Kick-off memo: powered hand exoskeleton for rehabilitation research

Our clinical partners train people who can't close or open the left hand after a stroke. They want a powered five-finger hand exoskeleton, worn over a glove. We'll build about 20 a year, each sized to its wearer. It is a mid-priced product: cost matters, but less than fit and safety.

The first hand, gloved:
- Knuckle to middle joint, then to end joint: index 51 and 27 mm, middle 58 and 25, ring 50 and 22, little 38 and 18. The thumb has 40 mm from knuckle to end joint.
- Fingers are 17 to 24 mm thick.

Targets:
- Each finger bends at least 70° at the knuckle, 70° at the middle joint and 40° at the end joint, taken one at a time. The thumb bends 40° and 50°.
- Fingers must wrap round objects of unknown shape.
- 0.3 kg of load at each fingertip.
- A free hand closes within 4 s. Sessions last half an hour, with one grasp a minute.
- No joint may be forced past its natural range, even if the electronics fail.
- With the power off, the wearer's other hand can free every finger without tools, pushing with 15 N at most. A stop control lies within its reach.
- Nothing hard in the palm or on the finger pads.
- At most 700 g worn, and 420 mm from fingertips to rear end without the supply plug, so that the elbow can rest on the table.
- Supply: an isolated 12 V medical adapter with a 5.5 x 2.1 mm plug, at most 16 W. It is the only cable to the wearer. Commands come from a therapist's tablet, and the hand opens if that connection fails.

It is used indoors, dry, under supervision. Processes and suppliers are open.

---

**What a fingertip asks of the drive**

The middle finger is the longest: 58 + 25 mm, and about 16.5 mm more to the tip, so 99.5 mm. With 3 N there, its knuckle needs 0.30 N m. Fourteen joints have to move, and an object of unknown shape decides how far each one goes.

A motor at every joint would control them all. Small lead-screw actuators weigh about 38 g and draw 3 W when stalled, so fourteen make 532 g and 42 W. That breaks the power limit and leaves 168 g for the rest. Tendons in the glove are lighter, but at about 12 mm from the joint's centre they need 25 N for that 0.30 N m, all of it squeezing the joints, and a second set to open the hand. A linkage with a fixed ratio between the joints needs one motor per finger, but the whole finger stops when its first segment touches.

I take one actuator per finger and a chain of separate links, closed only by the wearer's own finger. It works as a differential: a segment that meets the object stays, and the next one curls on. Everything hard stands on the back of the hand and forearm or outside the thumb, so the palm sees only cloth.

**Five actuators on one hand**

I choose the Actuonix L12-50-100-12-I: 12 V, 0.25 A, 42 N peak, 31 N rated, 13 mm/s, with its own position loop. The cases are 15 mm wide. Four lie in a fan on the back of the hand, with their rear eyes 16 to 16.5 mm apart. The thumb works in another plane, so its actuator lies on its side beside the wrist. From switch to middle fingertip the device is about 362 mm long. Moving the row back onto the forearm by its own 102 mm, and the housing behind it too, would make it 464 mm, which is too long.

Each rod pushes the short arm of a V-shaped lever, on a finger 33.3 mm from its pivot. The rod starts 10 mm out, because further in it would near dead centre. The remaining 40 mm swing the lever 83°. A 30 mm stroke with the same start would leave 20 mm; the same swing would then need half the arm and give half the torque.

If the knuckle alone moves, it bends about 85° (1.48 rad) over the stroke, so the mean torque is 31 N x 40 mm / 1.48 = 0.84 N m. The open hand is the worst place. There the rod acts on an arm of only 10.6 mm, against a mean of 27.5 mm. The chain takes the push off about 56 mm from the lever's pivot and passes it on about 75 mm from the knuckle. That leaves 31 x 10.6 x 75 / 56 = 440 N mm, or 4.4 N at the tip before friction. The margin over 3 N is modest, and I will measure it.

**Links that nest**

A finger has a lever and nine links, and the thumb a lever and seven. Where three meet, they nest: a 2.6 mm tongue in a 6.6 mm bar in a 10.4 mm fork, with 0.2 mm of play at each side. The 58 pivots are M2 screws with locknuts, in 2.1 mm holes. The lever hub turns under the rod's full 42 N and the push from its top, so it runs on a 4.1 mm brass bush.

The thumb's lever has the longest rod arm, 35.3 mm. At stall it carries 42 x 35.3 = 1,480 N mm. Through the hub, 6 mm wide and 9 mm deep less its 4.15 mm hole, that gives about 20 MPa. The resin breaks at about 50 MPa. The notch between the arms, fatigue and creep aren't in that sum, and have to be worked out before release.

**Stops that don't trust the electronics**

A stop on the lever limits only the sum of a finger's bends; one limp joint could still take them all. So each joint gets its own stops, between rigid pieces and clear of the skin. The rocker lands on a buttress when the knuckle is straight, and the end of the stroke limits its closing. The middle and end joints are stopped under the third upper knuckle. There a crossbar on the tip strut moves between the front link's belly and two hooks, and a stay swings between that bar and the strut's web. I estimate 2.4 N m at the hooks with a stalled actuator. At about 18 mm radius that is 130 N, so the hooks hang from deep cheeks with rounded corners. The thumb's stops are on its lugs and its tip saddle.

**Holding on to the hand**

Saddles 2 mm thick are bonded to the back of a low-stretch glove, which has knit panels over the joints. A saddle bonded across a panel would lock it, so its overhanging ends stand 0.5 mm clear.

The hand plate is an arched shell with a 2.5 mm wall. It carries both ends of every finger's drive, so up to 4 x 42 = 168 N closes through the plate and not through the housing. The thumb's push crosses from the wrist housing to the plate through two side screws, and through the wrist base with its lapped tongue, 5 mm thick. Foam lines the frame, and hook-and-loop straps hold it at wrist and palm.

**Making twenty, each different**

There are 59 different printed pieces, and their lengths change with the wearer. Moulds are out of the question. I print them in resin, which suits 1.7 mm cheeks and smooth seats. Links stand on edge, so that no support scars a cheek, and their pivot holes are drilled in line afterwards. Saddles stand on end to keep the seat smooth. The bushes are turned from C360 brass. Liners and straps are cut flat.

**Wires**

The six-wire leads run straight from the cases into the wrist housing; none runs along a finger. The FR4 board carries an Arduino Nano, keyed plugs, and a Bluetooth module and a 2 A fuse that aren't drawn. Supply and stop plugs have two and three ways, so a swap is easy to see. A latching switch in the housing's rear wall cuts the motor supply and leaves the controller alive.

**Assembly and service**

Each finger is built on the bench from its pivot block outward, then gets its actuator and rear pin. The unit drops onto the plate and takes two screws from below. A keeper closes over all the rear pins. The wrist base, board and hood follow, then liners, glove, thumb chain and straps. The glove's palm isn't bonded to the plate, so unstrapping it uncovers the block screws. A damaged finger comes off as a unit once the thumb's rod is unpinned, the hood and the keeper are off, its two block screws are out, its plug is pulled and its saddles are freed from the glove.

**Check against the brief**

- Finger ranges: met one at a time at the knuckle, with 80°, and at the end joint, with 45°. The middle joint has 73°, from 17° at rest to 90° bent. More give in the links than I guess would eat into those last 3°, so this one stays open until the give is measured. Together the stroke gives about 38°, 45° and 25°, which is a grasp but no full fist.
- Thumb: its stops allow 50° and 58°. Whether 26 mm of rod travel reaches both in full is to be tested. Even with the hand open, the thumb's end joint stays some 22° bent.
- Wrapping round objects: to be tested on real shapes.
- 0.3 kg at each tip: to be tested, with the hand open. With its motor off an actuator holds only 22 N, about 70% of its rated push.
- Closing: 40 / 13 = 3.1 s without load. The limit of 4 s needs 10 mm/s; whether the rods keep that up against the drag of glove and links has to be measured.
- One grasp a minute: met. Closing at 7 mm/s under load and opening free take 8.8 s, or 15% of the time, against 20% allowed. The motors must rest during the hold.
- No forced joints: open. Only the middle joint's opening is estimated here; the give is to be measured at every stop, and each stop's strength at stall worked out. At stall the links may give by some 10° at a limp middle joint, and hooks set 6° before straight would let it go 4° past. So they stop it 15° before straight, which leaves 15 - 10 = 5°. The price is a hand that opens less far: the middle joints rest 17° bent. They close to 90°, so from rest they still bend by 90 - 17 = 73°.
- Release: missed. It works only with a relaxed hand; a stiff one adds to the push, and the thumb has only 3 N to spare. Pushing a lever's top back takes 22 x 33.3 / 86 = 8.5 N at a finger and 12 N at the thumb. It is done lever by lever; opening the palm strap alone doesn't free the fingers. Stiff hands are common after a stroke, so each rod needs a catch at its lever that the other hand can undo, to take the actuator's share off the push; its room between the levers has to be worked out.
- Stop within reach: met; the switch is behind the left wrist, where the right hand gets to it.
- Nothing hard in the palm or on the finger pads: met; only a fabric strap crosses the palm, and the saddles lie on the backs of the fingers.
- Mass: I estimate 600 g, 190 g of it actuators. That is under 700 g, but catches and cover must fit in the last 100 g; to be weighed.
- Length: met, 362 mm against 420 mm.
- Supply: not shown, with 15 W for five stalled motors and 0.6 W for the controller. These are nominal values, and 0.4 W under the limit of 16 W is little for the tolerance of motors and adapter. The draw must be measured; if it is too high, the controller must keep all five from stalling at once. The adapter's lead is the only cable.
- Opening when the tablet's link fails: to be tested in software.
- Sizing to the wearer: met for this hand; others need new link lengths.
- Cost: not costed.

There are two more drawbacks. The levers swing up to about 120 mm above the finger axes, with open pinch points, so supervision matters. It isn't enough, though: levers and links need a light cover that keeps fingers out but leaves the release within reach, at some cost in mass. Its shape round the swinging chains has to be worked out. And the frame holds the wrist straight. Whether patients can train that way is a question for the clinical partners, and stays open until they answer.

The model below has neither the catches nor the cover yet. Nobody wears the device before they are made, the give at stall is measured, the strength of levers and stops is worked out, the catches are tried against a stiff hand's pull and the whole device is weighed.

design.py (build123d, millimetres) builds the pieces and their assembly, and ends with product, the parts list, where each made piece names the folder of its shop programs. Its other words: bodies: what moves as one, the first standing still; joins: how the copies of a body hold; joints: a tree, each at 0 in the pose drawn; stops: copies that meet at the end of a range; loops: pins that close a linkage; couples: gears, screws, belts and cables; cables: drawn only; order: each copy with the way it comes from, and how far; show: about six seconds of the product at work; stands: false if it is held, hung or bolted down; mounted: what a wall, door or bench holds; in_place: wound, tied or threaded where it sits; yearly: how many are made in a year; spec: the ratings, loads, sizes and flows of such a product; drives: what moves each axis; tools: tool points with their payload; unit: two parts of one bought reducer or screw. Part 1 of 3:

FILE: design.py
"""Five-finger linkage hand exoskeleton, left hand.

Five linear actuators each swing a lever, and the lever pushes a planar chain of forked links onto saddles
that are bonded to a glove. The wearer's finger closes the chain, which shares the one push among the finger's
joints as a differential does: a segment that meets the object stays, and the next one curls on.
Stops between the links keep each of those joints within its natural range.
Two hook-and-loop straps tie the frame to the forearm and the palm.
To free a relaxed hand without power or tools, press the stop switch and push each lever's top back toward the wrist: the actuator runs back.
A stiff hand needs a catch at each rod, which isn't modelled yet.
"""
import functools
import math
from bisect import bisect
from itertools import accumulate

from build123d import *


# Hand frame: x toward the fingertips from the rear actuator pins, y toward the little finger, z up from the finger axes.
HAND_Z = 55  # finger axes above the bottom of the wrist strap
LEAD_IN = 0.3
PLAY = 0.2  # at each side of a tongue in its fork

# Pivots: M2 screws in drilled holes, with locknuts that leave them free. They bear about 10 N from the side at a lever's top.
PIVOT_D, PIVOT_HOLE, EYE_D = 2, 2.1, 6
HEAD_D, NUT_AF, NUT_H, NUT_COLLAR = 4, 4, 1.6, 0.6  # ISO 7045 and ISO 10511 M2
TONGUE_W, BAR_W, FORK_W = 2.6, 6.6, 10.4  # the three layers of a knuckle, one inside the other
BAR_DEPTH, SHORT_DEPTH, STRUT_DEPTH, ROCKER_DEPTH = 4.5, 4, 3.5, 5.6
STRUT_W, STRUT_TONGUE, STRUT_FLARE = 5.6, 7, 6  # the struts swell between their tongues
LEVER_W, LEVER_ARM_W, LEVER_HUB_D, LEVER_FORK_W = 4, 6, 9, 8.4  # 4 wide inside the fork at its top
LEVER_TOP_D, LEVER_TOP_FLAT = 6.4, 10  # the eye there, and the radius of its flats
HUB_FORK_W, HUB_FORK_D, HUB_HOLE = 12, 8, 4.15  # the hub keeps the arm's width, is reamed, and runs on a brass bush
ROD_FORK_W, ROD_FORK_D, ROD_FORK_REACH, ROD_HEAD_SINK, ROD_NUT_SINK = 12, 7.6, 8, 0.6, 1.2
FORK_REACH, SLOT_REACH, ROCKER_FOOT_REACH, ROCKER_REACH, LEVER_SLOT_REACH = 5.2, 8.5, 4.4, 7.4, 12  # slot depths from the pin
PIVOT_WIDTH = dict(A=ROD_FORK_W, B=HUB_FORK_W, C=FORK_W, D=LEVER_FORK_W, E=FORK_W, F=FORK_W, G=FORK_W, H=BAR_W, I=BAR_W, J=BAR_W, K=FORK_W, L=BAR_W)

# Screws that form their own thread in the resin: diameter, pilot, clearance hole, head
SMALL_SCREW, SMALL_PILOT, SMALL_CLEAR, SMALL_HEAD = 2.2, 1.75, 2.4, 4.2
CASE_SCREW, CASE_PILOT, CASE_CLEAR, CASE_HEAD = 2.9, 2.3, 3.2, 5.5

# Actuonix L12-50-100-12-I, from its rear eye along the rod
CLOSED, STROKE, ROD_OUT = 102, 50, 10
BACK_DRIVE = 22  # newtons that run an unpowered rod back: 8.5 N at the top of a finger's lever, 12 N at the thumb's
SPAN = CLOSED + ROD_OUT
ACT_HOLE, ACT_EYE_D, ACT_EYE_W = 4.25, 9, 8
CASE_FROM, CASE_TO, CASE_W, BULGE_TO, BULGE_DROP, CASE_WALL = 5, 41, 15, 33.5, 10.5, 1.2
CASE_COVER, SEAM = 3.5, 0.3
TUBE_TO, TUBE_W, TUBE_BORE, CAP_TO, RIVET_AT = 94.5, 12, 10.4, 96, 92
ROD_D, ROD_BORE, ROD_LENGTH, TIP_W, TIP_BACK, TIP_NOSE = 9, 7, 61, 6, 6, 3.7
MOTOR_FROM, MOTOR_TO, THRUST_TO, SCREW_D, SCREW_TO, SCREW_LEAD, NUT_LENGTH = 7, 31, 34, 3, 90, 2.5, 5
COLLAR_D, COLLAR_T, TUBE_FROM, CATCH_D = 4.4, 1, 35, 3.2
LEAD_DROP = 7.5  # the lead leaves the case this far below the eye
BUSH_D, BUSH_LENGTH = 4.1, TIP_W + 0.3
PIN_D, REAR_PIN = 4, 14  # ISO 2338
THUMB_SCREW, THUMB_SCREW_SINK, THUMB_BUSH_BORE, THUMB_BUSH_LENGTH = 19, 1.5, 3, ACT_EYE_W + PLAY

# Chains, in the plane of each finger (along, up). R rear eye, A rod eye, B lever pivot, C rocker pivot, D lever top,
# E F K upper knuckles, G inner junction, H I J L saddle pins; M P Q the wearer's knuckle, middle and end joints.
FINGERS = ("Little", "Ring", "Middle", "Index")
DIGITS = (*FINGERS, "Thumb")
FAN = {"Little": (28.5, 4.3), "Ring": (12.5, 1.2), "Middle": (-3.5, -1.7), "Index": (-20, -5.8)}  # y of the rear eye, angle
REAR_Z, RISE = 25, 5  # height of the rear eyes and slope of the actuators
LEVER_X, ROCKER_X, PIVOT_Z = 144, 167, 27
LEVER_TOP = {"Little": (87.5, 92), "Ring": (87.5, 92), "Middle": (83, 94), "Index": (87.5, 92), "Thumb": (97, 41.5)}
LEVER_CROTCH = {**dict.fromkeys(FINGERS, 3.5), "Thumb": 2.5}  # the radius between a lever's arms; it ends short of the rod's fork
THUMB_EYE, THUMB_PITCH = (-39, -47.5, 19), 12
THUMB_RISE, THUMB_LEVER = 4, (146, -0.5)
THUMB_ROCKER, THUMB_KNUCKLE, THUMB_SPREAD = (167.5, 12.5), (189.5, 2.5), 29
LINKS = {
    "Little": dict(DE=56, EF=45, FK=56, CG=20, GH=33, GE=44, FI=56, KJ=28, KL=35),
    "Ring": dict(DE=56, EF=56, FK=66, CG=25, GH=39, GE=45, FI=60, KJ=33, KL=40),
    "Middle": dict(DE=60, EF=61, FK=74.5, CG=25, GH=41, GE=47, FI=62, KJ=35, KL=41),
    "Index": dict(DE=55, EF=53, FK=68, CG=25, GH=36, GE=45, FI=59, KJ=32, KL=41),
    "Thumb": dict(DE=53, EF=52, FJ=48, CG=20, GH=23, GE=31, FI=32),
}

# Stops, all printed on the pieces. A lever's stop ends only the sum of a digit's bends, so each joint has its own too
STOP_TURN, STOP_REACH = {**dict.fromkeys(FINGERS, 3), "Thumb": 2}, 20  # a lever that swings back so far lands on its post
ROCKER_STOP = {"Little": 80, "Ring": 73, "Middle": 73, "Index": 73, "Thumb": 90.5}  # a rocker's direction on its stop: the knuckle is straight
ROCKER_STOP_REACH, STOP_TIP = 13, 2.5
JOINT_OPEN, PIP_SHUT, DIP_SHUT, IP_SHUT = -2, 73, 45, 58  # the stops of the wearer's joints, from the bends that they have at rest
# A finger's stops lie under its third knuckle K, where the tip strut's two cheeks spread into a quadrant with a crossbar at its end.
# The second stay swings between that bar and the strut's web (DIP), and the bar between the front link's belly and its two hooks (PIP).
# They bear a stalled actuator: 2.4 N m at the hooks, 1 N m at the stay
QUADRANT_IN, QUADRANT_R, QUADRANT_ROOT, STOP_FILLET = 16, 20.5, 7, 0.8  # the crossbar's radii; the strut's depth behind its axis there
STAY_SWELL, LINK_BACK, LINK_BELLY = 5, 7, 3.5  # the stay's front edge, the front link's top and its underside, from their axes
THROAT_R, THROAT_FILLET = 14, 3  # the gap between belly and hooks has round corners
WEB_EDGE, QUADRANT_NOTCH = ((FORK_REACH, 2), (11, 6)), (12, 7.2)  # the link's web follows it down, and the quadrant is notched for that: back from K, and below the link's axis
POCKET_FROM, POCKET_SHORT, POCKET_RIM, POCKET_WEB = 13, 3, 1.8, 2.6  # a pocket in each side of the front link
HOOK_FRONT = ((20, 3.5), (13, 7.5))  # a hook's front edge, along and across the stay that lies against the crossbar
THUMB_TRAVEL, THUMB_STOP_REACH = 26, 12  # the thumb's lever then lands on a buttress
THUMB_ROCKER_SHUT, THUMB_TOE, THUMB_HORN = 29, 7, 7.5  # its rocker lands on a toe with the knuckle bent, and on a horn with it straight: 0.8 N m at stall
HORN_BACK, THUMB_LUG_R, THUMB_LUG_BLEND = 10, 3.4, 1.1  # the horn leans back into the lever's buttress
STAY_TOE, STAY_LANDING = 8, 12  # its second stay rocks on the tip saddle's rib: it lands so far before its pin with the IP joint open, and behind it when shut

# The wearer's hand: knuckles, segment lengths, and the glove's radius at each joint and at the tip
KNUCKLE_X = {"Little": 174, "Ring": 180, "Middle": 182, "Index": 177}
SEGMENTS = {"Little": (38, 18, 7), "Ring": (50, 22, 7), "Middle": (58, 25, 7), "Index": (51, 27, 7), "Thumb": (40, 33)}
RADII = {"Little": (11, 11, 10, 8.5), "Ring": (12, 12, 11, 9.5), "Middle": (12, 12, 11, 9.5), "Index": (12, 12, 11, 9.5), "Thumb": (11, 10.5, 9.5)}
REST_BEND = 17  # of the middle joints: their hooks stop them 15 degrees before straight, as the links may give by 10 at stall
CREASE = (41, 46, 32)  # half of each joint's fold on the palm side, drawn as a notch
WEB_TO = 212  # the glove's webs between the fingers
# The glove has a panel of stretch knit over the back of each joint, from so far behind it to so far before it, and no saddle is bonded there.
# A middle joint's panel is 21 mm long and stretches by 15 mm at most, an end joint's 12 mm by 9 mm
PANELS, PANEL_GAP = ((14, 6), (15, 2.5), (7, 2)), 0.5  # a saddle's overhang stands clear of a panel by that gap
BALL_TURN, BALL_LENGTH, BALL_R, BALL_CREASE = 35, 38, 14, 20  # the ball of the thumb, back from its knuckle to the wrist

# Saddles: from, to and pins along their segment
SADDLE_W, SADDLE_T, SADDLE_EDGE, SADDLE_CORNER, PIN_LIFT, BOND = 21, 2, 1.2, 6, 5.5, 0.05
SADDLES = {
    "Little": ((6, 36, 10.5, 19), (1, 16, 6), (0.5, 11, 3.5)),
    "Ring": ((10.5, 49, 15.5, 24), (0.5, 19, 5.5), (0.5, 13, 4)),
    "Middle": ((13, 54, 17.5, 26), (3, 23.5, 8.5), (0.5, 13, 4)),
    "Index": ((8, 45, 11.5, 20), (2.5, 23.5, 7.5), (0.5, 13, 4)),
    "Thumb": ((7.5, 38, 11.5, 20), (5.5, 37, 19)),
}
THUMB_PIN_LIFT = 9  # the thumb's first saddle carries both pins on a block

# Hand plate: rows of x, thumb-side edge, little-side edge, crown
PLATE_ROWS = [(-16, -33.8, 40.8, 12.5), (0, -33.8, 40.8, 12.5), (35, -37, 41, 14.3), (78, -41, 42, 16.6), (105, -44.5, 45, 18),
              (125, -51, 49, 19), (142, -56, 52, 19.9), (160, -59, 54, 20.3), (180, -59.5, 54, 18.6)]
PLATE_WALL, PLATE_ARCH, PLATE_FULL = 2.5, 12, 4.5
PLATE_FRONT, NOTCH_X, NOTCH_Y, NOTCH_W = 177.5, 170, (29.5, 3.3, -25.5), 15
LAND_Z, LAND_SLOPE = 9.6, 3  # flat underside that takes the liner
LINER_T, LINER_FROM, LINER_TO, LINER_HALF = 3, 6, 148, (22, 31)
BLOCK_Z, BLOCK_BACK, BLOCK_NOSE, BLOCK_SCREWS = 20, 6, 4.5, (10, 17)  # pivot blocks, from the lever pivot, but the nose from the rocker pivot
BLOCK_WAIST, BLOCK_PILOT, LEVER_SHUT = (7, 15), 8.5, 47  # where a block narrows; a lever's direction with its rod right out
PLINTH_FROM, PLINTH_TO, BLOCK_SEAT = 16, 21.2, 18
LUG_BACK, LUG_STEP, LUG_TOP, KEEPER_T, LUG_SCREW_X = -14, 9, 29.2, 2, -9.5
LUG_FRONT, LUG_BEVEL, LUG_W = 4.8, 1.1, 16.6  # the wall before each rear pin lies square to its own actuator
LUG_WALLS = [(FAN[a][0] + FAN[b][0]) / 2 for a, b in zip(FINGERS, FINGERS[1:])]
LAP_SCREWS = (LUG_WALLS[0], LUG_WALLS[2])
THUMB_WEB, THUMB_WEB_T = [(83, -41), (99, -42), (112, -44.8), (126, -50.2)], 5  # its outer face, under the plate's edge
# The shoulder that carries the thumb's rocker lug up to the plate's edge: its foot in the thumb's plane, and its head from above
SHOULDER_FOOT, SHOULDER_HEAD = [(152, -7), (152, 2), (162, 8.5), (169, 8.5), (175, 12), (175, 3)], [(111, -41), (111, -45), (122, -49), (129, -51.5), (138, -54), (138, -50)]
# Under the plate's edge one rib runs out behind the web, and one from the shoulder through both of the palm strap's ribs.
# Rows of x, outer face, thickness, underside and top
RUN_OUTS = ([(56, -38.4, 1.6, 4, 6), (70, -39.8, 2.7, 2.2, 7.5), (78, -40.5, 3.9, -0.5, 8.5), (84, -41, 4.8, -5, 9.5)],
            [(133, -53, 3.5, -5, 11), (138, -54.4, 4.8, -1, 12.5), (147, -56.2, 6.7, 1.5, 14), (157, -57.5, 8, 2.5, 14.7), (168, -57.8, 8.3, 5, 14.7)])
# Web and shoulder are hollowed to a round seat, with a foam pad, for the ball of the thumb. Its axis passes inside the knuckle
SEAT_TURN, SEAT_INSET, PAD_T, PAD_FROM, PAD_TO, PAD_WRAP = 32, 2, 2, 6, 44, (-18, 40)

# Wrist housing, base and strap
WRIST_Y, HOUSING_W, HOUSING_BACK, HOUSING_FRONT = 3.5, 79, -78, -2
HOUSING_TOP, HOUSING_BOTTOM, HOUSING_CROWN, SHOULDER_R, BACK_R, HOUSING_WALL = 40, -12, 3, 10, 5, 2
ROOF_T, SKIRT_FROM, SKIRT_Z, SKIRT_R = 1.5, -35, -3, 6  # the skirts come right down only at the strap
SIDE_SCREWS = ((-62, 5), (-8, 1.5))  # x, z
BRACKET_BACK, BRACKET_FRONT, BRACKET_OUT, BRACKET_IN, BRACKET_H = -17, 21, 8.3, -21, 21
HAUNCH_FROM, HAUNCH_STEP, HAUNCH_SUNK = -52, 5, (7, 2.2, 0.4, 0, 0, 0, 0, 0, 0)  # how far each section has sunk into the hood
BASE_TOP, BASE_T, BASE_FLAT, BASE_R, BASE_WRAP, BASE_FRONT = 8.5, 2.5, 19, 20, 60, -16.5
LAP_TO, LAP_TOP, LAP_RAMP, LAP_HALF = -1, 11, 10, 22.5  # the base's tongue under the hand plate
BASE_WINDOWS, BASE_WINDOW = (-61, -39), (16, 34)  # under the board, closed by the liner
STRAP_X, STRAP_W, STRAP_T, STRAP_SLOT_Z, STRAP_SLOT_H = -21.5, 16, 1.5, -6.5, 5  # a slot passes the tail with its hook tab, 3.5 thick
STRAP_R, STRAP_SEAM, STRAP_JOG, STRAP_EYE = 24, 10, 30, 5
STRAP_TIP = (-31, 79)
HOOK_T, HOOK_W, HOOK_L = 2, 13, 28  # both straps are loop tape, pile outward, with a hook tab on that same face of the tail

# Palm strap: across the palm between the thumb's web and the fingers, under the pivot blocks; thumb side first
PALM_X, PALM_T, PALM_R, PALM_Z, PALM_Y = 156, 1, 11, -12.05, (-48.7, 51.9)  # Y and Z are its inner faces
PALM_BAR_Z, PALM_EYE, PALM_JOG, PALM_SEAM = (10.5, 2), 3, 45, 30  # the tail, 3 thick, has 5 mm over its bar; PALM_SEAM: the arc over which its end is sewn
PALM_HOOKS, PALM_PULL_TURN, PALM_PULL = (15, 75), 120, 20  # the hook tab's arc round the hand's edge; the end is sewn to stand out from there
PALM_BAR_HALF, PALM_ROOM = STRAP_W / 2 + 0.75, 3.5  # half a bar's length, and the room beside the middle of the thumb side's
PALM_RIB_T, PALM_RIBS = 3.5, ([(-49.2, 6), (-52, 6), (-54, 8.5), (-54, 15.2), (-49.2, 17)],
                              [(52.4, -2.5), (55.4, -2.5), (55.4, 8.5), (51.4, 14), (50, 14), (50, 8.2), (52.4, 5)])

# Host board and what stands on it
BOARD_BACK, BOARD_L, BOARD_W, BOARD_T, BOARD_Z = -74, 55, 68, 1.6, 12
BOARD_HOLES = [(x, WRIST_Y + side * 29.5) for x in (-70, -34) for side in (-1, 1)]
HEADER_PITCH, SOCKET_X, SOCKET_STEP = 2.54, -24, 16.5  # Molex KK 254
SOCKETS = {**{f: (SOCKET_X, WRIST_Y + (1.5 - i) * SOCKET_STEP, 90) for i, f in enumerate(FINGERS)}, "Thumb": (-46, 29.5, 0)}
SUPPLY_SOCKET, STOP_SOCKET = (-59, -27, 0), (-35.5, -16, 0)
SOCKET_BASE, PLUG_H = 3.2, 12.8
NANO_AT, NANO_L, NANO_W, NANO_LIFT = (-52.4, 1.5), 43.2, 17.8, 2.5  # Arduino Nano
JACK_Y, SWITCH_Y, PANEL_Z, SWITCH_SINK = -17.5, 24, 24, 2


# ---------------------------------------------------------------- layout of the chains

def polar(origin, angle, along, up=0):
    c, s = math.cos(math.radians(angle)), math.sin(math.radians(angle))
    return origin[0] + along * c - up * s, origin[1] + along * s + up * c


def heading(a, b):
    return math.degrees(math.atan2(b[1] - a[1], b[0] - a[0]))


def apex(a, from_a, b, from_b):
    """Where two links from a and b meet, to the left of the line a-b."""
    base = math.dist(a, b)
    along = (from_a ** 2 - from_b ** 2 + base ** 2) / (2 * base)
    return polar(a, heading(a, b), along, math.sqrt(from_a ** 2 - along ** 2))


def saddle_pins(digit, segment):
    lift = THUMB_PIN_LIFT if (digit, segment) == ("Thumb", 0) else PIN_LIFT
    return [(x, RADII[digit][segment] + lift) for x in SADDLES[digit][segment][2:]]


@functools.cache
def chain(digit):
    """Every pivot of one digit, worked out from its link lengths; "bend" holds the direction of each segment."""
    link, length, thumb = LINKS[digit], SEGMENTS[digit], digit == "Thumb"
    if thumb:
        p = dict(R=(0, 0), B=THUMB_LEVER, C=THUMB_ROCKER, M=THUMB_KNUCKLE, rise=THUMB_RISE, bend=[THUMB_SPREAD])
    else:
        p = dict(R=(0, REAR_Z), B=(LEVER_X, PIVOT_Z), C=(ROCKER_X, PIVOT_Z), M=(KNUCKLE_X[digit], 0), rise=RISE, bend=[0, -REST_BEND])
    p["A"], p["D"] = polar(p["R"], p["rise"], SPAN), LEVER_TOP[digit]
    p["H"], p["I"] = (polar(p["M"], p["bend"][0], *pin) for pin in saddle_pins(digit, 0))
    p["P"] = polar(p["M"], p["bend"][0], length[0])
    p["G"] = apex(p["C"], link["CG"], p["H"], link["GH"])
    p["E"] = apex(p["D"], link["DE"], p["G"], link["GE"])
    p["F"] = apex(p["E"], link["EF"], p["I"], link["FI"])
    if not thumb:
        p["J"], p["Q"] = polar(p["P"], -REST_BEND, *saddle_pins(digit, 1)[0]), polar(p["P"], -REST_BEND, length[1])
        p["K"] = apex(p["F"], link["FK"], p["J"], link["KJ"])
    top, last, joint = "FJP" if thumb else "KLQ"
    pin = saddle_pins(digit, -1 + len(length))[0]
    p[last] = apex(p[top], link[top + last], p[joint], math.hypot(*pin))
    p["bend"].append(heading(p[joint], p[last]) - heading((0, 0), pin))
    p["T"] = polar(p[joint], p["bend"][-1], length[-1] + RADII[digit][-1])
    return p


def knuckle_bend(digit, rocker):
    """How far the wearer's knuckle is bent when the rocker points that way."""
    p = chain(digit)
    pin = apex(polar(p["C"], rocker, LINKS[digit]["CG"]), LINKS[digit]["GH"], p["M"], math.dist(p["M"], p["H"]))
    return round(heading(p["M"], p["H"]) - heading(p["M"], pin), 1)


def swung(pin, joint, bend):
    return polar(joint, heading(joint, pin) - bend, math.dist(joint, pin))


def third_knuckle(finger, pip, dip):
    """How far the front link and the second stay lie behind the tip strut, with the wearer's joints bent so far.
    The first angle follows the middle joint, and the second only the end joint."""
    p, link = chain(finger), LINKS[finger]
    stay_pin, strut_pin = swung(p["J"], p["P"], pip), swung(swung(p["L"], p["Q"], dip), p["P"], pip)
    top = apex(stay_pin, link["KJ"], strut_pin, link["KL"])
    return [(heading(top, strut_pin) - heading(top, pin)) % 360 for pin in (apex(p["I"], link["FI"], top, link["FK"]), stay_pin)]


def thumb_stay_turn(ip):
    """The direction of the thumb's second stay from its pin, in the tip saddle's frame, with that joint bent so far."""
    p, link = chain("Thumb"), LINKS["Thumb"]
    pin = swung(p["J"], p["P"], ip)
    return heading(pin, apex(p["I"], link["FI"], pin, link["FJ"])) - p["bend"][1] + ip


def plane_of(digit):
    """A digit's chain lies in the XZ plane of this place, in the hand frame."""
    if digit == "Thumb":
        return Pos(*THUMB_EYE) * Rot(0, THUMB_PITCH, 0) * Rot(90, 0, 0)
    return Pos(0, FAN[digit][0], 0) * Rot(0, 0, FAN[digit][1])


def on_pivot(digit, pivot, angle=0):
    u, v = chain(digit)[pivot]
    return plane_of(digit) * Pos(u, 0, v) * Rot(0, -angle, 0)


def on_segment(digit, segment):
    return on_pivot(digit, "MPQ"[segment], chain(digit)["bend"][segment])


# ---------------------------------------------------------------- shared features

def corners(sketch, *points):
    return [v for v in sketch.vertices() if any(math.dist((v.X, v.Y), p) < 0.01 for p in points)]


def bore(diameter, length):
    """A hole along Y with a lead-in at both mouths."""
    r, half = diameter / 2, length / 2
    with BuildPart() as tool:
        with BuildSketch():
            Polygon((0, -half - 1), (r + LEAD_IN, -half - 1), (r + LEAD_IN, -half), (r, LEAD_IN - half), (r, half - LEAD_IN),
                    (r + LEAD_IN, half), (r + LEAD_IN, half + 1), (0, half + 1), align=None)
        revolve(axis=Axis.Y)
    return tool.part


def plan(widths):
    """A link seen along Z: its width at each x, with the changes blended."""
    edge = [(x, w / 2) for x, w in widths]
    with BuildSketch() as outline:
        Polygon(*[(x, -y) for x, y in edge], *edge[::-1], align=None)
        if len(edge) > 2:
            fillet(corners(outline, *edge[1:-1], *[(x, -y) for x, y in edge[1:-1]]), 6)
    return outline.sketch


def slot(width, reach, eye=EYE_D):
    """The gap of a fork round a pin at the origin, running toward +X, flared at its mouth."""
    y, lip = width / 2, eye / 2
    side = [(-lip - 1, y + LEAD_IN), (-lip, y + LEAD_IN), (2 * LEAD_IN - lip, y), (reach, y)]
    with BuildSketch() as gap:
        Polygon(*[(x, -v) for x, v in side], *side[::-1], align=None)
        fillet(corners(gap, (reach, y), (reach, -y)), 0.5)
    return gap.sketch


def mouth(width, eye=EYE_D, reach=None):
    """The lead-in of a fork that stands open toward +Z, round a pin along Y; its cheeks may reach beyond its eye."""
    with BuildPart() as tool:
        extrude(Rot(0, 90, 0) * slot(width, 0, 2 * reach if reach else eye), amount=eye / 2, both=True)
    return tool.part


def taper(a, radius_a, b, radius_b):
    """An arm with round ends between two pins."""
    angle, lean = heading(a, b), math.degrees(math.asin((radius_a - radius_b) / math.dist(a, b)))
    with BuildSketch() as arm:
        Polygon(polar(a, angle - 90 + lean, radius_a), polar(b, angle - 90 + lean, radius_b),
                polar(b, angle + 90 - lean, radius_b), polar(a, angle + 90 - lean, radius_a), align=None)
        for centre, radius in ((a, radius_a), (b, radius_b)):
            with Locations(centre):
                Circle(radius)
    return arm.sketch


NARROW_GAP, WIDE_GAP, LEVER_GAP, HUB_GAP = (width + 2 * PLAY for width in (TONGUE_W, BAR_W, LEVER_W, LEVER_ARM_W))
NARROW_FORK, WIDE_FORK = [(NARROW_GAP, SLOT_REACH)], [(WIDE_GAP, FORK_REACH), (NARROW_GAP, SLOT_REACH)]


def straight_bar(length, depth):
    """A link seen from the side: two eyes, and a bar between them."""
    with BuildSketch() as side:
        with Locations((0, 0), (length, 0)):
            Circle(EYE_D / 2)
        Rectangle(length, depth, align=(Align.MIN, Align.CENTER))
        fillet([v for v in side.vertices() if abs(abs(v.Y) - depth / 2) < 0.01], 3)
    return side.sketch


def shaped_bar(length, *outline):
    """A link seen from the side: two eyes, and that outline between them."""
    with BuildSketch() as side:
        Polygon(*outline, align=None)
        with Locations((0, 0), (length, 0)):
            Circle(EYE_D / 2)
    return side.sketch


def forked_link(length, side, widths, first_slots=(), last_slots=()):
    """A link along X between two eyes, with their pins along Y."""
    with BuildPart() as link:
        extrude(Plane.XZ * side, amount=FORK_W, both=True)
        extrude(plan(widths), amount=length, both=True, mode=Mode.INTERSECT)
        for width, reach in first_slots:
            extrude(slot(width, reach), amount=EYE_D, both=True, mode=Mode.SUBTRACT)
        for width, reach in last_slots:
            extrude(Pos(length, 0) * Rot(0, 0, 180) * slot(width, reach), amount=EYE_D, both=True, mode=Mode.SUBTRACT)
        for x, (_, width) in ((0, widths[0]), (length, widths[-1])):
            with Locations((x, 0, 0)):
                add(bore(PIVOT_HOLE, width), mode=Mode.SUBTRACT)
    return link.part


def flare(length):
    """From the bar out to the wide fork at a link's far end."""
    return [(length - 13, BAR_W), (length - 6.5, FORK_W), (length + EYE_D, FORK_W)]


def section(x, y0, y1, z0, z1, full, mid, open_below):
    """A rounded outline across X: y0 to y1 wide at height mid, z0 to z1 high; full is 2 for an ellipse."""
    y, half, edges = (y0 + y1) / 2, (y1 - y0) / 2, []
    for high in (z1 - mid,) if open_below else (z1 - mid, z0 - mid):
        turns = [k * math.pi / 400 for k in range(401)]
        rise = [abs(math.sin(t)) ** (2 / full) if 0 < k < 400 else 0 for k, t in enumerate(turns)]
        fine = [Vector(x, y + half * math.copysign(abs(math.cos(t)) ** (2 / full), math.cos(t)), mid + high * r) for t, r in zip(turns, rise)]
        run = [0, *accumulate((b - a).length for a, b in zip(fine, fine[1:]))]
        spots = [(bisect(run, s := run[-1] * k / 16) - 1, s) for k in range(1, 16)]
        points = [fine[0], *(fine[i] + (fine[i + 1] - fine[i]) * ((s - run[i]) / (run[i + 1] - run[i])) for i, s in spots), fine[-1]]
        ways = [Vector(0, 0, way * high).normalized() * (run[-1] / 16) for way in (1, -1)]
        edges.append(Edge.make_spline(points, ways, parameters=list(range(17)), scale=False))
    return Wire([*edges, Edge.make_line((x, y0, mid), (x, y1, mid))] if open_below else edges)


def even(rows, count=20):
    """Rows at even steps, on curves that pass through the given ones and never overshoot them."""
    steps = [b[0] - a[0] for a, b in zip(rows, rows[1:])]
    rates = [[(v - u) / h for u, v in zip(a, b)] for a, b, h in zip(rows, rows[1:], steps)]
    slopes = [rates[0], *([2 * p * q / (p + q) if p * q > 0 else 0 for p, q in zip(a, b)] for a, b in zip(rates, rates[1:])), rates[-1]]
    out = []
    for i in range(count):
        s, k = i * sum(steps) / (count - 1), 0
        while k < len(steps) - 1 and s > steps[k]:
            s, k = s - steps[k], k + 1
        t, h = s / steps[k], steps[k]
        out.append([(1 + 2 * t) * (1 - t) ** 2 * a + t * (1 - t) ** 2 * h * p + t * t * (3 - 2 * t) * b + t * t * (t - 1) * h * q
                    for a, b, p, q in zip(rows[k], rows[k + 1], slopes[k], slopes[k + 1])])
    return out


def body(rows, open_below=False):
    """A smooth solid along X through rows of x, y0, y1, z0, z1, full, mid."""
    return Solid.make_loft([section(*row, open_below) for row in even(rows)])


def plate_body(wall=0.0):
    """The hand plate's outer form, or with a wall the room under it."""
    past = 1 if wall else 0
    rows = [[x, y0 + wall, y1 - wall, 0, top - wall, PLATE_FULL, top - PLATE_ARCH - past] for x, y0, y1, top in PLATE_ROWS]
    rows[0][0], rows[-1][0] = rows[0][0] - past, rows[-1][0] + past
    return body(rows, open_below=True)


LAND = Plane(Pos(0, 0, LAND_Z) * Rot(0, -LAND_SLOPE, 0))
LINER_Y = (WRIST_Y, -2)  # its centre line at the rear and front end


def liner_outline(margin=0.0):
    ends = list(zip((LINER_FROM - margin, LINER_TO + margin), LINER_Y, LINER_HALF))
    return [(x, y - half - margin) for x, y, half in ends] + [(x, y + half + margin) for x, y, half in ends[::-1]]


def block_outline(margin=0.0):
    """The foot of a pivot block, from the lever pivot."""
    length = BLOCK_BACK + ROCKER_X - LEVER_X + BLOCK_NOSE
    with BuildSketch() as foot:
        with Locations((length / 2 - BLOCK_BACK, 0)):
            RectangleRounded(length + 2 * margin, HUB_FORK_W + 2 * margin, 1 + margin)
    return foot.sketch


def lug_outline(step=0.0):
    """The row of rear lugs seen from above, up to the front of the pins: each actuator's eye has a gap in it. The outer walls may be shorter by a step."""
    edge = ACT_EYE_W / 2 + 6
    with BuildSketch() as row:
        with Locations((LUG_BACK, FAN["Index"][0] - edge)):
            Rectangle(PIN_D / 2 - LUG_BACK, FAN["Little"][0] - FAN["Index"][0] + 2 * edge, align=(Align.MIN, Align.MIN))
        fillet(row.vertices().group_by(Axis.X)[0], 2)
        if step:
            with Locations((LUG_BACK, FAN["Index"][0] - edge), (LUG_BACK, FAN["Little"][0] + edge)):
                Rectangle(2 * step, 2 * edge, mode=Mode.SUBTRACT)
    return row.sketch


# ---------------------------------------------------------------- pieces of the chains

def lever_pins(digit):
    p = chain(digit)
    return [polar((0, 0), heading(p["B"], p[k]) - heading(p["A"], p["B"]), math.dist(p["B"], p[k])) for k in "AD"]


def lever_flat(radius):
    """What is taken off one side of a lever round a pin along Y, with a ramp out to the arm."""
    with BuildPart() as tool:
        with BuildSketch():
            Polygon((0, LEVER_W / 2), (radius, LEVER_W / 2), (radius + 6, LEVER_ARM_W - LEVER_W / 2), (0, LEVER_ARM_W - LEVER_W / 2), align=None)
        revolve(axis=Axis.Y)
    return tool.part


def make_lever(digit):
    """A V round its pivot: the short arm, along -X, takes the rod in a fork; the long arm drives the chain."""
    rod, top = lever_pins(digit)
    x = rod[0]
    with BuildSketch() as side:
        add(taper((0, 0), LEVER_HUB_D / 2, rod, ROD_FORK_D / 2))
        add(taper((0, 0), LEVER_HUB_D / 2, top, LEVER_TOP_D / 2))
        fillet([v for v in side.vertices() if LEVER_HUB_D < math.hypot(v.X, v.Y) < -x - ROD_FORK_REACH], LEVER_CROTCH[digit])
    with BuildPart() as lever:
        extrude(Plane.XZ * taper((0, 0), LEVER_HUB_D / 2, rod, ROD_FORK_D / 2), amount=ROD_FORK_W, both=True)
        extrude(plan([(x - ROD_FORK_D, ROD_FORK_W), (x + ROD_FORK_REACH, ROD_FORK_W), (x + ROD_FORK_REACH + 8, LEVER_W), (0, LEVER_W)]),
                amount=LEVER_HUB_D, both=True, mode=Mode.INTERSECT)
        extrude(Plane.XZ * side.sketch, amount=LEVER_ARM_W / 2, both=True)
        extrude(Pos(x, 0) * slot(TIP_W + 2 * PLAY, ROD_FORK_REACH, ROD_FORK_D), amount=LEVER_HUB_D / 2, both=True, mode=Mode.SUBTRACT)
        with Locations(*[Pos(top[0], 0, top[1]) * Rot(turn, 0, 0) for turn in (0, 180)]):
            add(lever_flat(LEVER_TOP_FLAT), mode=Mode.SUBTRACT)
        for (u, v), hole, width in (((0, 0), HUB_HOLE, LEVER_ARM_W), (top, PIVOT_HOLE, LEVER_W), (rod, PIVOT_HOLE, ROD_FORK_W)):
            with Locations((u, 0, v)):
                add(bore(hole, width), mode=Mode.SUBTRACT)
        with BuildSketch(Plane.XZ.offset(-ROD_FORK_W / 2)):  # the rod screw's locknut is sunk, and can't turn
            with Locations((x, 0)):
                RegularPolygon(NUT_AF / 2 + PLAY / 2, 6, major_radius=False)
        extrude(amount=ROD_NUT_SINK, mode=Mode.SUBTRACT)
        with BuildSketch(Plane.XZ.offset(ROD_FORK_W / 2)):
            with Locations((x, 0)):
                Circle(HEAD_D / 2 + PLAY)
        extrude(amount=-ROD_HEAD_SINK, mode=Mode.SUBTRACT)
    return lever.part


def make_rear_link(digit):
    """D to E: a long slot for the lever, and the outer fork of the first knuckle."""
    length = LINKS[digit]["DE"]
    widths = [(-EYE_D, LEVER_FORK_W), (LEVER_SLOT_REACH, LEVER_FORK_W), (LEVER_SLOT_REACH + 8, BAR_W), *flare(length)]
    return forked_link(length, straight_bar(length, BAR_DEPTH), widths, [(LEVER_GAP, LEVER_SLOT_REACH)], WIDE_FORK)


def make_centre_link(digit):
    """E to F."""
    length = LINKS[digit]["EF"]
    return forked_link(length, straight_bar(length, BAR_DEPTH), [(-EYE_D, BAR_W), *flare(length)], NARROW_FORK, WIDE_FORK)


def on_circle(centre, direction, radius, offset):
    """Where a line that runs in that direction, so far to the left of the centre, meets a circle."""
    return polar(centre, direction, math.sqrt(radius ** 2 - offset ** 2), offset)


def make_front_link(finger):
    """F to K: an I-beam that deepens toward K, where each cheek hangs down and ends in a hook for the tip strut's crossbar."""
    length, eye = LINKS[finger]["FK"], EYE_D / 2
    pin, neck, waist = (length, 0), length - QUADRANT_IN - 1.5, length - QUADRANT_R - 3.5
    hook, shut = (180 + third_knuckle(finger, pip, 0)[0] - third_knuckle(finger, 0, DIP_SHUT)[1] for pip in (JOINT_OPEN, PIP_SHUT))
    throat = [on_circle(pin, 180, THROAT_R, LINK_BELLY), on_circle(pin, hook, THROAT_R, -eye)]
    with BuildSketch() as side:
        add(shaped_bar(length, (0, -BAR_DEPTH / 2), (waist, -LINK_BELLY), *throat, polar(pin, hook, HOOK_FRONT[0][0], -eye),
                       *[polar(pin, hook, *at) for at in HOOK_FRONT], (length + eye - 0.5, 0), (length, eye), (neck, LINK_BACK), (waist, LINK_BACK), (0, BAR_DEPTH / 2)))
        fillet(corners(side, *throat), THROAT_FILLET)
    with BuildPart() as link:
        add(forked_link(length, side.sketch, [(-EYE_D, BAR_W), (waist, BAR_W), (neck, FORK_W), (length + QUADRANT_R, FORK_W)], NARROW_FORK, WIDE_FORK[1:]))
        with BuildSketch(Plane.XZ):  # room for the quadrant between the cheeks
            far, web = QUADRANT_R + 2, [polar(pin, 180, *at) for at in WEB_EDGE]
            Polygon((web[0][0], far), *web, (neck, web[1][1]), (neck, -far), (length + far, -far), (length + far, far), align=None)
        extrude(amount=WIDE_GAP / 2, both=True, mode=Mode.SUBTRACT)
        with BuildSketch(Plane.XZ):  # and for the stay, with the finger right shut
            Polygon(pin, *[polar(pin, shut, r, -eye - LEAD_IN) for r in (0, far)], (length, -far), align=None)
        extrude(amount=NARROW_GAP / 2, both=True, mode=Mode.SUBTRACT)
        with Locations(Pos(length, 0, 0) * Rot(0, 90 - hook, 0)):
            add(mouth(WIDE_GAP, EYE_D + 2, HOOK_FRONT[0][0]), mode=Mode.SUBTRACT)
        depth, rise = LINK_BACK + LINK_BELLY - BAR_DEPTH, (LINK_BACK - LINK_BELLY) / 2
        pocket = [v for u in (POCKET_FROM, waist - POCKET_SHORT) for v in ((u, rise * u / waist), (BAR_DEPTH + depth * u / waist) / 2 - POCKET_RIM)]
        for way in (-1, 1):
            extrude(Plane.XZ.offset(way * POCKET_WEB / 2) * taper(*pocket), amount=BAR_W, dir=(0, -way, 0), mode=Mode.SUBTRACT)
    return link.part


def make_rocker(digit):
    """C to G: two cheeks, and a web that lands on the knuckle's stop."""
    length = LINKS[digit]["CG"]
    return forked_link(length, straight_bar(length, ROCKER_DEPTH), [(-EYE_D, FORK_W), (length + EYE_D, FORK_W)], [(WIDE_GAP, ROCKER_FOOT_REACH)], [(WIDE_GAP, ROCKER_REACH)])


def make_first_stay(digit):
    """G to H: an inner fork at the top, and a tongue for the saddle's lug."""
    length = LINKS[digit]["GH"]
    widths = [(-EYE_D, BAR_W), (max(SLOT_REACH + 1.5, length - 14), BAR_W), (length - 6, TONGUE_W), (length + EYE_D, TONGUE_W)]
    return forked_link(length, straight_bar(length, STRUT_DEPTH), widths, NARROW_FORK)


def make_second_stay(finger):
    """K to J: a flat tongue, deepest where it swings between its two stops in the tip strut's quadrant."""
    length, eye = LINKS[finger]["KJ"], EYE_D / 2
    side = shaped_bar(length, (0, -eye), (length, -eye), (length, eye), (QUADRANT_R, STAY_SWELL), (QUADRANT_IN, STAY_SWELL), (0, eye))
    return forked_link(length, side, [(-EYE_D, TONGUE_W), (length + EYE_D, TONGUE_W)])


def make_thumb_stay():
    """F to J, with a toe beyond J that lands on the tip saddle's rib before the joint is straight."""
    length, eye, sole = LINKS["Thumb"]["FJ"], EYE_D / 2, -EYE_D / 2 - LEAD_IN
    toe = [polar((length, 0), 180 - thumb_stay_turn(JOINT_OPEN), *at) for at in ((STAY_TOE / 2, sole), (STAY_TOE, sole), (STAY_TOE, sole + STOP_TIP))]
    side = shaped_bar(length, (0, -SHORT_DEPTH / 2), (length - STAY_LANDING, -eye), (length, -eye), *toe, (length, eye), (0, SHORT_DEPTH / 2))
    return forked_link(length, side, [(-EYE_D, BAR_W), (length + 2 * STAY_TOE, BAR_W)], NARROW_FORK)


def flat_link(length):
    """A tongue at each end."""
    half = [(-EYE_D, TONGUE_W), (STRUT_TONGUE, TONGUE_W), (STRUT_TONGUE + STRUT_FLARE, STRUT_W)]
    return forked_link(length, straight_bar(length, STRUT_DEPTH), half + [(length - x, width) for x, width in half[::-1]])


def make_brace(digit):
    """G to E."""
    return flat_link(LINKS[digit]["GE"])


def make_strut(digit):
    """F to I."""
    return flat_link(LINKS[digit]["FI"])


def make_tip_strut(finger):
    """K to L: a fork whose cheeks spread backward into a quadrant. The crossbar that joins them stands out on both sides, for the front link's hooks."""
    length, eye, pin = LINKS[finger]["KL"], EYE_D / 2, (0, 0)
    stay_open, stay_shut = (-third_knuckle(finger, 0, dip)[1] for dip in (JOINT_OPEN, DIP_SHUT))
    link_shut = -third_knuckle(finger, PIP_SHUT, 0)[0]
    front = [on_circle(pin, stay_shut, r, -eye) for r in (QUADRANT_IN, QUADRANT_R)]
    back = [on_circle(pin, link_shut, r, LINK_BELLY) for r in (QUADRANT_IN, QUADRANT_R)]
    root, notch = on_circle(pin, 0, QUADRANT_R, -QUADRANT_ROOT), polar(pin, link_shut, *QUADRANT_NOTCH)
    with BuildSketch() as side:
        add(shaped_bar(length, (0, eye), pin, notch, *back, root, (length, -eye), (length, eye)))
        with BuildLine():
            Line(back[1], root)
            RadiusArc(back[1], root, -QUADRANT_R)
        make_face()
        fillet(corners(side, root), 6)
        fillet(corners(side, notch) + [v for v in side.vertices() if abs(math.hypot(v.X, v.Y) - eye) < 0.01 and v.Y < 0], 2)
    with BuildPart() as strut:
        add(forked_link(length, side.sketch, [(-EYE_D, BAR_W), (QUADRANT_R + 2, BAR_W), (length - 5.5, TONGUE_W), (length + EYE_D, TONGUE_W)], NARROW_FORK))
        with BuildSketch(Plane.XZ):  # room for the stay between the cheeks, up to the web that it lands on
            Polygon(*[polar(pin, stay_open, r, STAY_SWELL) for r in (0, length)], (-EYE_D, -length), (-EYE_D, 0), align=None)
        extrude(amount=NARROW_GAP / 2, both=True, mode=Mode.SUBTRACT)
        with BuildSketch(Plane.XZ) as crossbar:
            with BuildLine():
                Line(*front)
                Line(*back)
                for radius, *ends in zip((QUADRANT_IN, QUADRANT_R), back, front):
                    RadiusArc(*ends, -radius)
            make_face()
            fillet(corners(crossbar, front[0]), STOP_FILLET)
        extrude(amount=FORK_W / 2, both=True)
    return strut.part


def glove_radius(digit, segment, x):
    near, far = RADII[digit][segment:segment + 2]
    return near + (far - near) * x / SEGMENTS[digit][segment]


def saddle_seat(digit, segment):
    """A saddle's underside, as x and the gap there: a pad that is bonded to the glove between two panels, and the overhang at its ends."""
    start, end = SADDLES[digit][segment][:2]
    rear = PANELS[segment][1]
    seat = [(start - 3, PANEL_GAP), (rear - PANEL_GAP, PANEL_GAP), (rear, 0)] if start < rear - PANEL_GAP else [(start - 3, 0)]
    if segment + 1 == len(SEGMENTS[digit]):
        return [*seat, (end + 3, 0)]
    front = SEGMENTS[digit][segment] - PANELS[segment + 1][0]
    return [*seat, (front, 0), (front + PANEL_GAP, PANEL_GAP), (end + 3, PANEL_GAP)]


def thumb_rib(segment):
    """What stands under the lugs of a thumb saddle: a block on the first, and on the tip saddle the rib that the second stay lands on."""
    pins = saddle_pins("Thumb", segment)
    (x, z), eye = pins[-1], EYE_D / 2
    deck = z - eye - LEAD_IN
    if segment:
        shut = thumb_stay_turn(IP_SHUT)
        top = [*[polar((x, z), shut, STAY_LANDING - back, eye) for back in (0, 3)], (x - STAY_TOE, deck - LEAD_IN), (x + eye, deck - LEAD_IN), (x + eye + LEAD_IN, deck), (x + STAY_TOE + 1, deck)]
    else:
        top = [(pins[0][0] - eye, deck), (x + eye, deck)]
    with BuildSketch() as rib:
        Polygon(*[(u, glove_radius("Thumb", segment, u) + 1) for u in (top[0][0], top[-1][0] + 2 * EYE_D / 3)], *top[::-1], align=None)
    return rib.sketch


def pivot_width(digit, pivot):
    """Across the outermost fork; the thumb's second stay keeps its width in a wide lug."""
    return FORK_W if (digit, pivot) == ("Thumb", "J") else PIVOT_WIDTH[pivot]


def make_saddle(digit, segment):
    """A shell on the back of one finger segment (X is the finger's axis), with blunt edges and a forked lug at each pin."""
    start, end = SADDLES[digit][segment][:2]
    skin = lambda x, lift: (x, glove_radius(digit, segment, x) + BOND + lift)
    width = SADDLE_W - 2 * (max(RADII["Index"]) - RADII[digit][0]) - (RADII[digit][0] - RADII[digit][segment]) - 2 * (segment == 2)
    wrap = math.degrees(math.asin(width / 2 / (glove_radius(digit, segment, start) + SADDLE_EDGE)))
    lug = pivot_width(digit, "HJL"[segment])
    gap = WIDE_GAP if lug == FORK_W else NARROW_GAP
    with BuildPart() as saddle:
        with BuildSketch(Plane.XZ.rotated((-wrap, 0, 0))):
            Polygon(*[skin(*at) for at in saddle_seat(digit, segment)], skin(end + 3, SADDLE_T), skin(start - 3, SADDLE_T), align=None)
        revolve(axis=Axis.X, revolution_arc=2 * wrap)
        with BuildSketch():
            with Locations(((start + end) / 2, 0)):
                RectangleRounded(end - start, width, min(SADDLE_CORNER, (end - start) / 2 - 1))
        extrude(amount=SADDLE_W, mode=Mode.INTERSECT)
        if digit == "Thumb":
            extrude(Plane.XZ * thumb_rib(segment), amount=(gap if segment else lug) / 2, both=True)
        for x, z in saddle_pins(digit, segment):
            foot = [(u, glove_radius(digit, segment, u) + 0.5) for u in (x - EYE_D / 2, x + EYE_D / 2)]
            for side in (-1, 1):
                with BuildSketch(Plane.XZ.offset(side * gap / 2)):
                    Polygon(*foot, (foot[1][0], z), (foot[0][0], z), align=None)
                    with Locations((x, z)):
                        Circle(EYE_D / 2)
                extrude(amount=side * (lug - gap) / 2)
            with Locations((x, 0, z)):
                add(mouth(gap), mode=Mode.SUBTRACT)
                add(bore(PIVOT_HOLE, lug), mode=Mode.SUBTRACT)
    return saddle.part


def rocker_stop(pin, direction, reach, side):
    """Root, tip and back corner of the post that a rocker's web lands on; side is 1 behind the rocker and -1 before it."""
    face = side * ROCKER_DEPTH / 2
    return [polar(pin, direction, 0, face), polar(pin, direction, reach, face), polar(pin, direction, reach, face + side * STOP_TIP)]


def make_pivot_block(finger):
    """The lever's fork, the knuckle's stop and the rocker's lug on one foot, so that a finger's chain is built on the bench.
    The fork's cheeks run on at full height into the body that the screws hold."""
    reach, height, room = ROCKER_X - LEVER_X, PIVOT_Z - BLOCK_Z, LEVER_HUB_D / 2 + LEAD_IN
    lever, rocker, floor, top = (0, height), (reach, height), height - room, height + HUB_FORK_D / 2
    with BuildPart() as block:
        with BuildSketch(Plane.XZ):
            Polygon((1 - BLOCK_BACK, floor), (reach + EYE_D / 2, floor), (reach + EYE_D / 2, height), *rocker_stop(rocker, ROCKER_STOP[finger], ROCKER_STOP_REACH, 1),
                    (reach / 2, top), (0, top), polar(lever, 165, HUB_FORK_D / 2), align=None)
            for pin, eye in ((lever, HUB_FORK_D), (rocker, EYE_D)):
                with Locations(pin):
                    Circle(eye / 2)
        extrude(amount=HUB_FORK_W / 2, both=True)
        extrude(plan([(-BLOCK_BACK, HUB_FORK_W), (BLOCK_WAIST[0], HUB_FORK_W), (BLOCK_WAIST[1], BAR_W), (reach + EYE_D, BAR_W)]), amount=reach, mode=Mode.INTERSECT)
        with BuildSketch(Plane.XZ):  # room for the lever to swing
            Polygon((-BLOCK_BACK, floor), (0, floor), *[polar(lever, LEVER_SHUT, r, -room) for r in (0, reach / 2)], (-BLOCK_BACK, top + 1), align=None)
            with Locations(lever):
                Circle(room)
        extrude(amount=HUB_GAP / 2, both=True, mode=Mode.SUBTRACT)
        extrude(block_outline(), amount=floor)
        chamfer(block.edges().group_by(Axis.Z)[0], LEAD_IN)
        with Locations((0, 0, height)):
            add(mouth(HUB_GAP, HUB_FORK_D), mode=Mode.SUBTRACT)
        for x, width in ((0, HUB_FORK_W), (reach, BAR_W)):
            with Locations((x, 0, height)):
                add(bore(PIVOT_HOLE, width), mode=Mode.SUBTRACT)
        with Locations(*[Pos(x, 0) * Rot(180, 0, 0) for x in BLOCK_SCREWS]):
            CounterSinkHole(SMALL_PILOT / 2, SMALL_SCREW / 2, depth=BLOCK_PILOT, counter_sink_angle=90)
    return block.part


def eye_bush(hole, length):
    """Fills an actuator's 4.25 mm eye, or a lever's hub, round a screw."""
    with BuildPart() as bush:
        Cylinder(BUSH_D / 2, length, align=(Align.CENTER, Align.CENTER, Align.MIN))
        chamfer(bush.edges().filter_by(GeomType.CIRCLE), LEAD_IN)
        Hole(hole / 2)
    return bush.part


def make_rod_bush():
    return eye_bush(PIVOT_HOLE, BUSH_LENGTH)


def make_thumb_bush():
    return eye_bush(THUMB_BUSH_BORE, THUMB_BUSH_LENGTH)

# ---------------------------------------------------------------- plate, housing, strap

def front_outline():
    """The plate seen from above, for its front edge: a lobe over each knuckle."""
    near, far = PLATE_ROWS[-1][1] - 0.5, PLATE_ROWS[-1][2] + 0.5
    edge = [(PLATE_FRONT, near)]
    for y in sorted(NOTCH_Y):
        edge += [(PLATE_FRONT, y - NOTCH_W / 2), (NOTCH_X, y), (PLATE_FRONT, y + NOTCH_W / 2)]
    edge.append((PLATE_FRONT, far))
    with BuildSketch() as outline:
        Polygon((HOUSING_BACK, near), *edge, (HOUSING_BACK, far), align=None)
        fillet(corners(outline, *[p for p in edge[1:-1] if p[0] == PLATE_FRONT]), 11)
        fillet(corners(outline, *[p for p in edge if p[0] == NOTCH_X]), 0.8)
        fillet(corners(outline, edge[0], edge[-1]), 5)
    return outline.sketch


def lever_stop(digit, near, floor):
    """A post under a lever's short arm: it ends the opening stroke, short of dead centre."""
    pivot, rod = chain(digit)["B"], chain(digit)["A"]
    thinning = (LEVER_HUB_D - ROD_FORK_D) / 2 / math.dist(pivot, rod)
    face = [polar(pivot, heading(pivot, rod) + STOP_TURN[digit], r, LEVER_HUB_D / 2 - thinning * r) for r in (near, STOP_REACH)]
    with BuildPart() as post:
        with BuildSketch(Plane.XZ):
            Polygon(*face, *[(u, floor) for u, _ in face[::-1]], align=None)
        extrude(amount=LEVER_ARM_W / 2, both=True)
    return post.part


def thumb_buttress():
    """Root and tip of the face that the thumb's lever lands on at the end of its closing stroke."""
    p = chain("Thumb")
    rod = apex(p["R"], SPAN + THUMB_TRAVEL, p["B"], math.dist(p["A"], p["B"]))
    direction = heading(p["B"], p["D"]) + heading(p["B"], rod) - heading(p["B"], p["A"])
    thinning = (LEVER_HUB_D - LEVER_TOP_D) / 2 / math.dist(p["B"], p["D"])
    return [polar(p["B"], direction, r, thinning * r - LEVER_HUB_D / 2) for r in (0, THUMB_STOP_REACH)]


def thumb_seat():
    """The axis of the seat for the ball of the thumb: X runs along it toward the knuckle, and Z outward."""
    return on_pivot("Thumb", "M", SEAT_TURN) * Pos(0, 0, -SEAT_INSET)


def thumb_lugs():
    """The thumb's lever fork and rocker lug, each with its two stops, on one beam that runs outside the ball of the thumb.
    A web and a shoulder hang it from the plate's edge."""
    thumb, p = plane_of("Thumb"), chain("Thumb")
    (u, v), (root, tip), room = p["B"], thumb_buttress(), LEVER_HUB_D / 2 + LEAD_IN
    side, floor, pin, notch = Plane(thumb * Plane.XZ.location), v - HUB_FORK_D + 1, p["C"], EYE_D / 2 + LEAD_IN
    horn, toe = rocker_stop(pin, ROCKER_STOP["Thumb"], THUMB_HORN, 1), rocker_stop(pin, THUMB_ROCKER_SHUT, THUMB_TOE, -1)
    valley, head = (pin[0] - HORN_BACK, tip[1]), Plane.XY.offset(PLATE_ROWS[5][3] - PLATE_ARCH + 3)
    with BuildPart() as lugs:
        with BuildSketch(head):
            Polygon(*THUMB_WEB, *[(x, y + THUMB_WEB_T) for x, y in THUMB_WEB[::-1]], align=None)
        extrude(amount=-HAND_Z)
        with BuildSketch(side) as beam:  # the fork's cheeks run on into the buttress, the horn and the toe
            inside = polar(pin, THUMB_ROCKER_SHUT, THUMB_TOE, -HUB_FORK_W)
            Polygon((u - HUB_FORK_D / 2, floor), (valley[0], floor), inside, toe[1], horn[1], polar(horn[2], 180, 1), valley, tip,
                    polar(p["B"], 135, HUB_FORK_D / 2), (u - HUB_FORK_D / 2, v), align=None)
            fillet(corners(beam, valley), 3)
            with Locations(p["B"]):
                Circle(HUB_FORK_D / 2)
        extrude(amount=HUB_FORK_W / 2, both=True)
        with BuildSketch(side.offset(1 - HUB_FORK_W / 2)):
            Polygon(*SHOULDER_FOOT, align=None)
        with BuildSketch(head):
            Polygon(*SHOULDER_HEAD, align=None)
        loft()
        split(bisect_by=side.offset(HUB_FORK_W / 2), keep=Keep.BOTTOM)
        with BuildSketch(side):  # room for the lever to swing
            Polygon((u - LEVER_HUB_D, v - HUB_FORK_D / 2), (u, v - room), root, tip, (u - LEVER_HUB_D, tip[1]), align=None)
            with Locations(p["B"]):
                Circle(room)
        extrude(amount=HUB_GAP / 2, both=True, mode=Mode.SUBTRACT)
        add(on_pivot("Thumb", "B") * mouth(HUB_GAP, HUB_FORK_D), mode=Mode.SUBTRACT)
        add(thumb * lever_stop("Thumb", 8, floor - 1))
        with BuildSketch(side):  # a round-bottomed notch for the rocker's cheeks
            Polygon(pin, *[polar(pin, THUMB_ROCKER_SHUT, r, -notch) for r in (0, 2 * THUMB_HORN)], *[polar(pin, ROCKER_STOP["Thumb"], r, notch) for r in (2 * THUMB_HORN, 0)], align=None)
            with Locations(pin):
                Circle(notch)
        extrude(amount=HUB_FORK_W, both=True, mode=Mode.SUBTRACT)
        with BuildSketch(side) as lug:  # the lug in that notch, blended into the two faces that the rocker's web lands on
            Polygon(*toe[::-1], align=None)
            Polygon(*horn, align=None)
            with Locations(pin):
                Circle(THUMB_LUG_R)
            fillet(corners(lug, on_circle(pin, THUMB_ROCKER_SHUT, THUMB_LUG_R, -ROCKER_DEPTH / 2), on_circle(pin, ROCKER_STOP["Thumb"], THUMB_LUG_R, ROCKER_DEPTH / 2)), THUMB_LUG_BLEND)
        extrude(amount=BAR_W / 2, both=True)
        with BuildSketch(Plane(thumb_seat() * Plane.YZ.location)):
            Circle(BALL_R + PAD_T)
        extrude(amount=2 * PAD_TO, both=True, mode=Mode.SUBTRACT)
        for pivot, width in (("B", HUB_FORK_W), ("C", BAR_W)):
            add(on_pivot("Thumb", pivot) * bore(PIVOT_HOLE, width), mode=Mode.SUBTRACT)
    return lugs.part


def run_out(rows):
    """A rib that takes the depth of the thumb's web back to that of the plate's edge, with room for the palm strap round its bar."""
    with BuildPart() as rib:
        for x, y, thickness, low, high in rows:
            with BuildSketch(Plane.YZ.offset(x)):
                with Locations((y, low)):
                    Rectangle(thickness, high - low, align=(Align.MIN, Align.MIN))
        loft()
        with Locations((PALM_X, palm_bars()[0][0])):
            Box(2 * PALM_BAR_HALF, 2 * PALM_ROOM, HAND_Z, mode=Mode.SUBTRACT)
    return rib.part


def palm_bars():
    """Where the palm strap turns over the bar under each edge of the plate."""
    return [(y + side * 2 * PALM_T, z) for side, y, z in zip((-1, 1), PALM_Y, PALM_BAR_Z)]
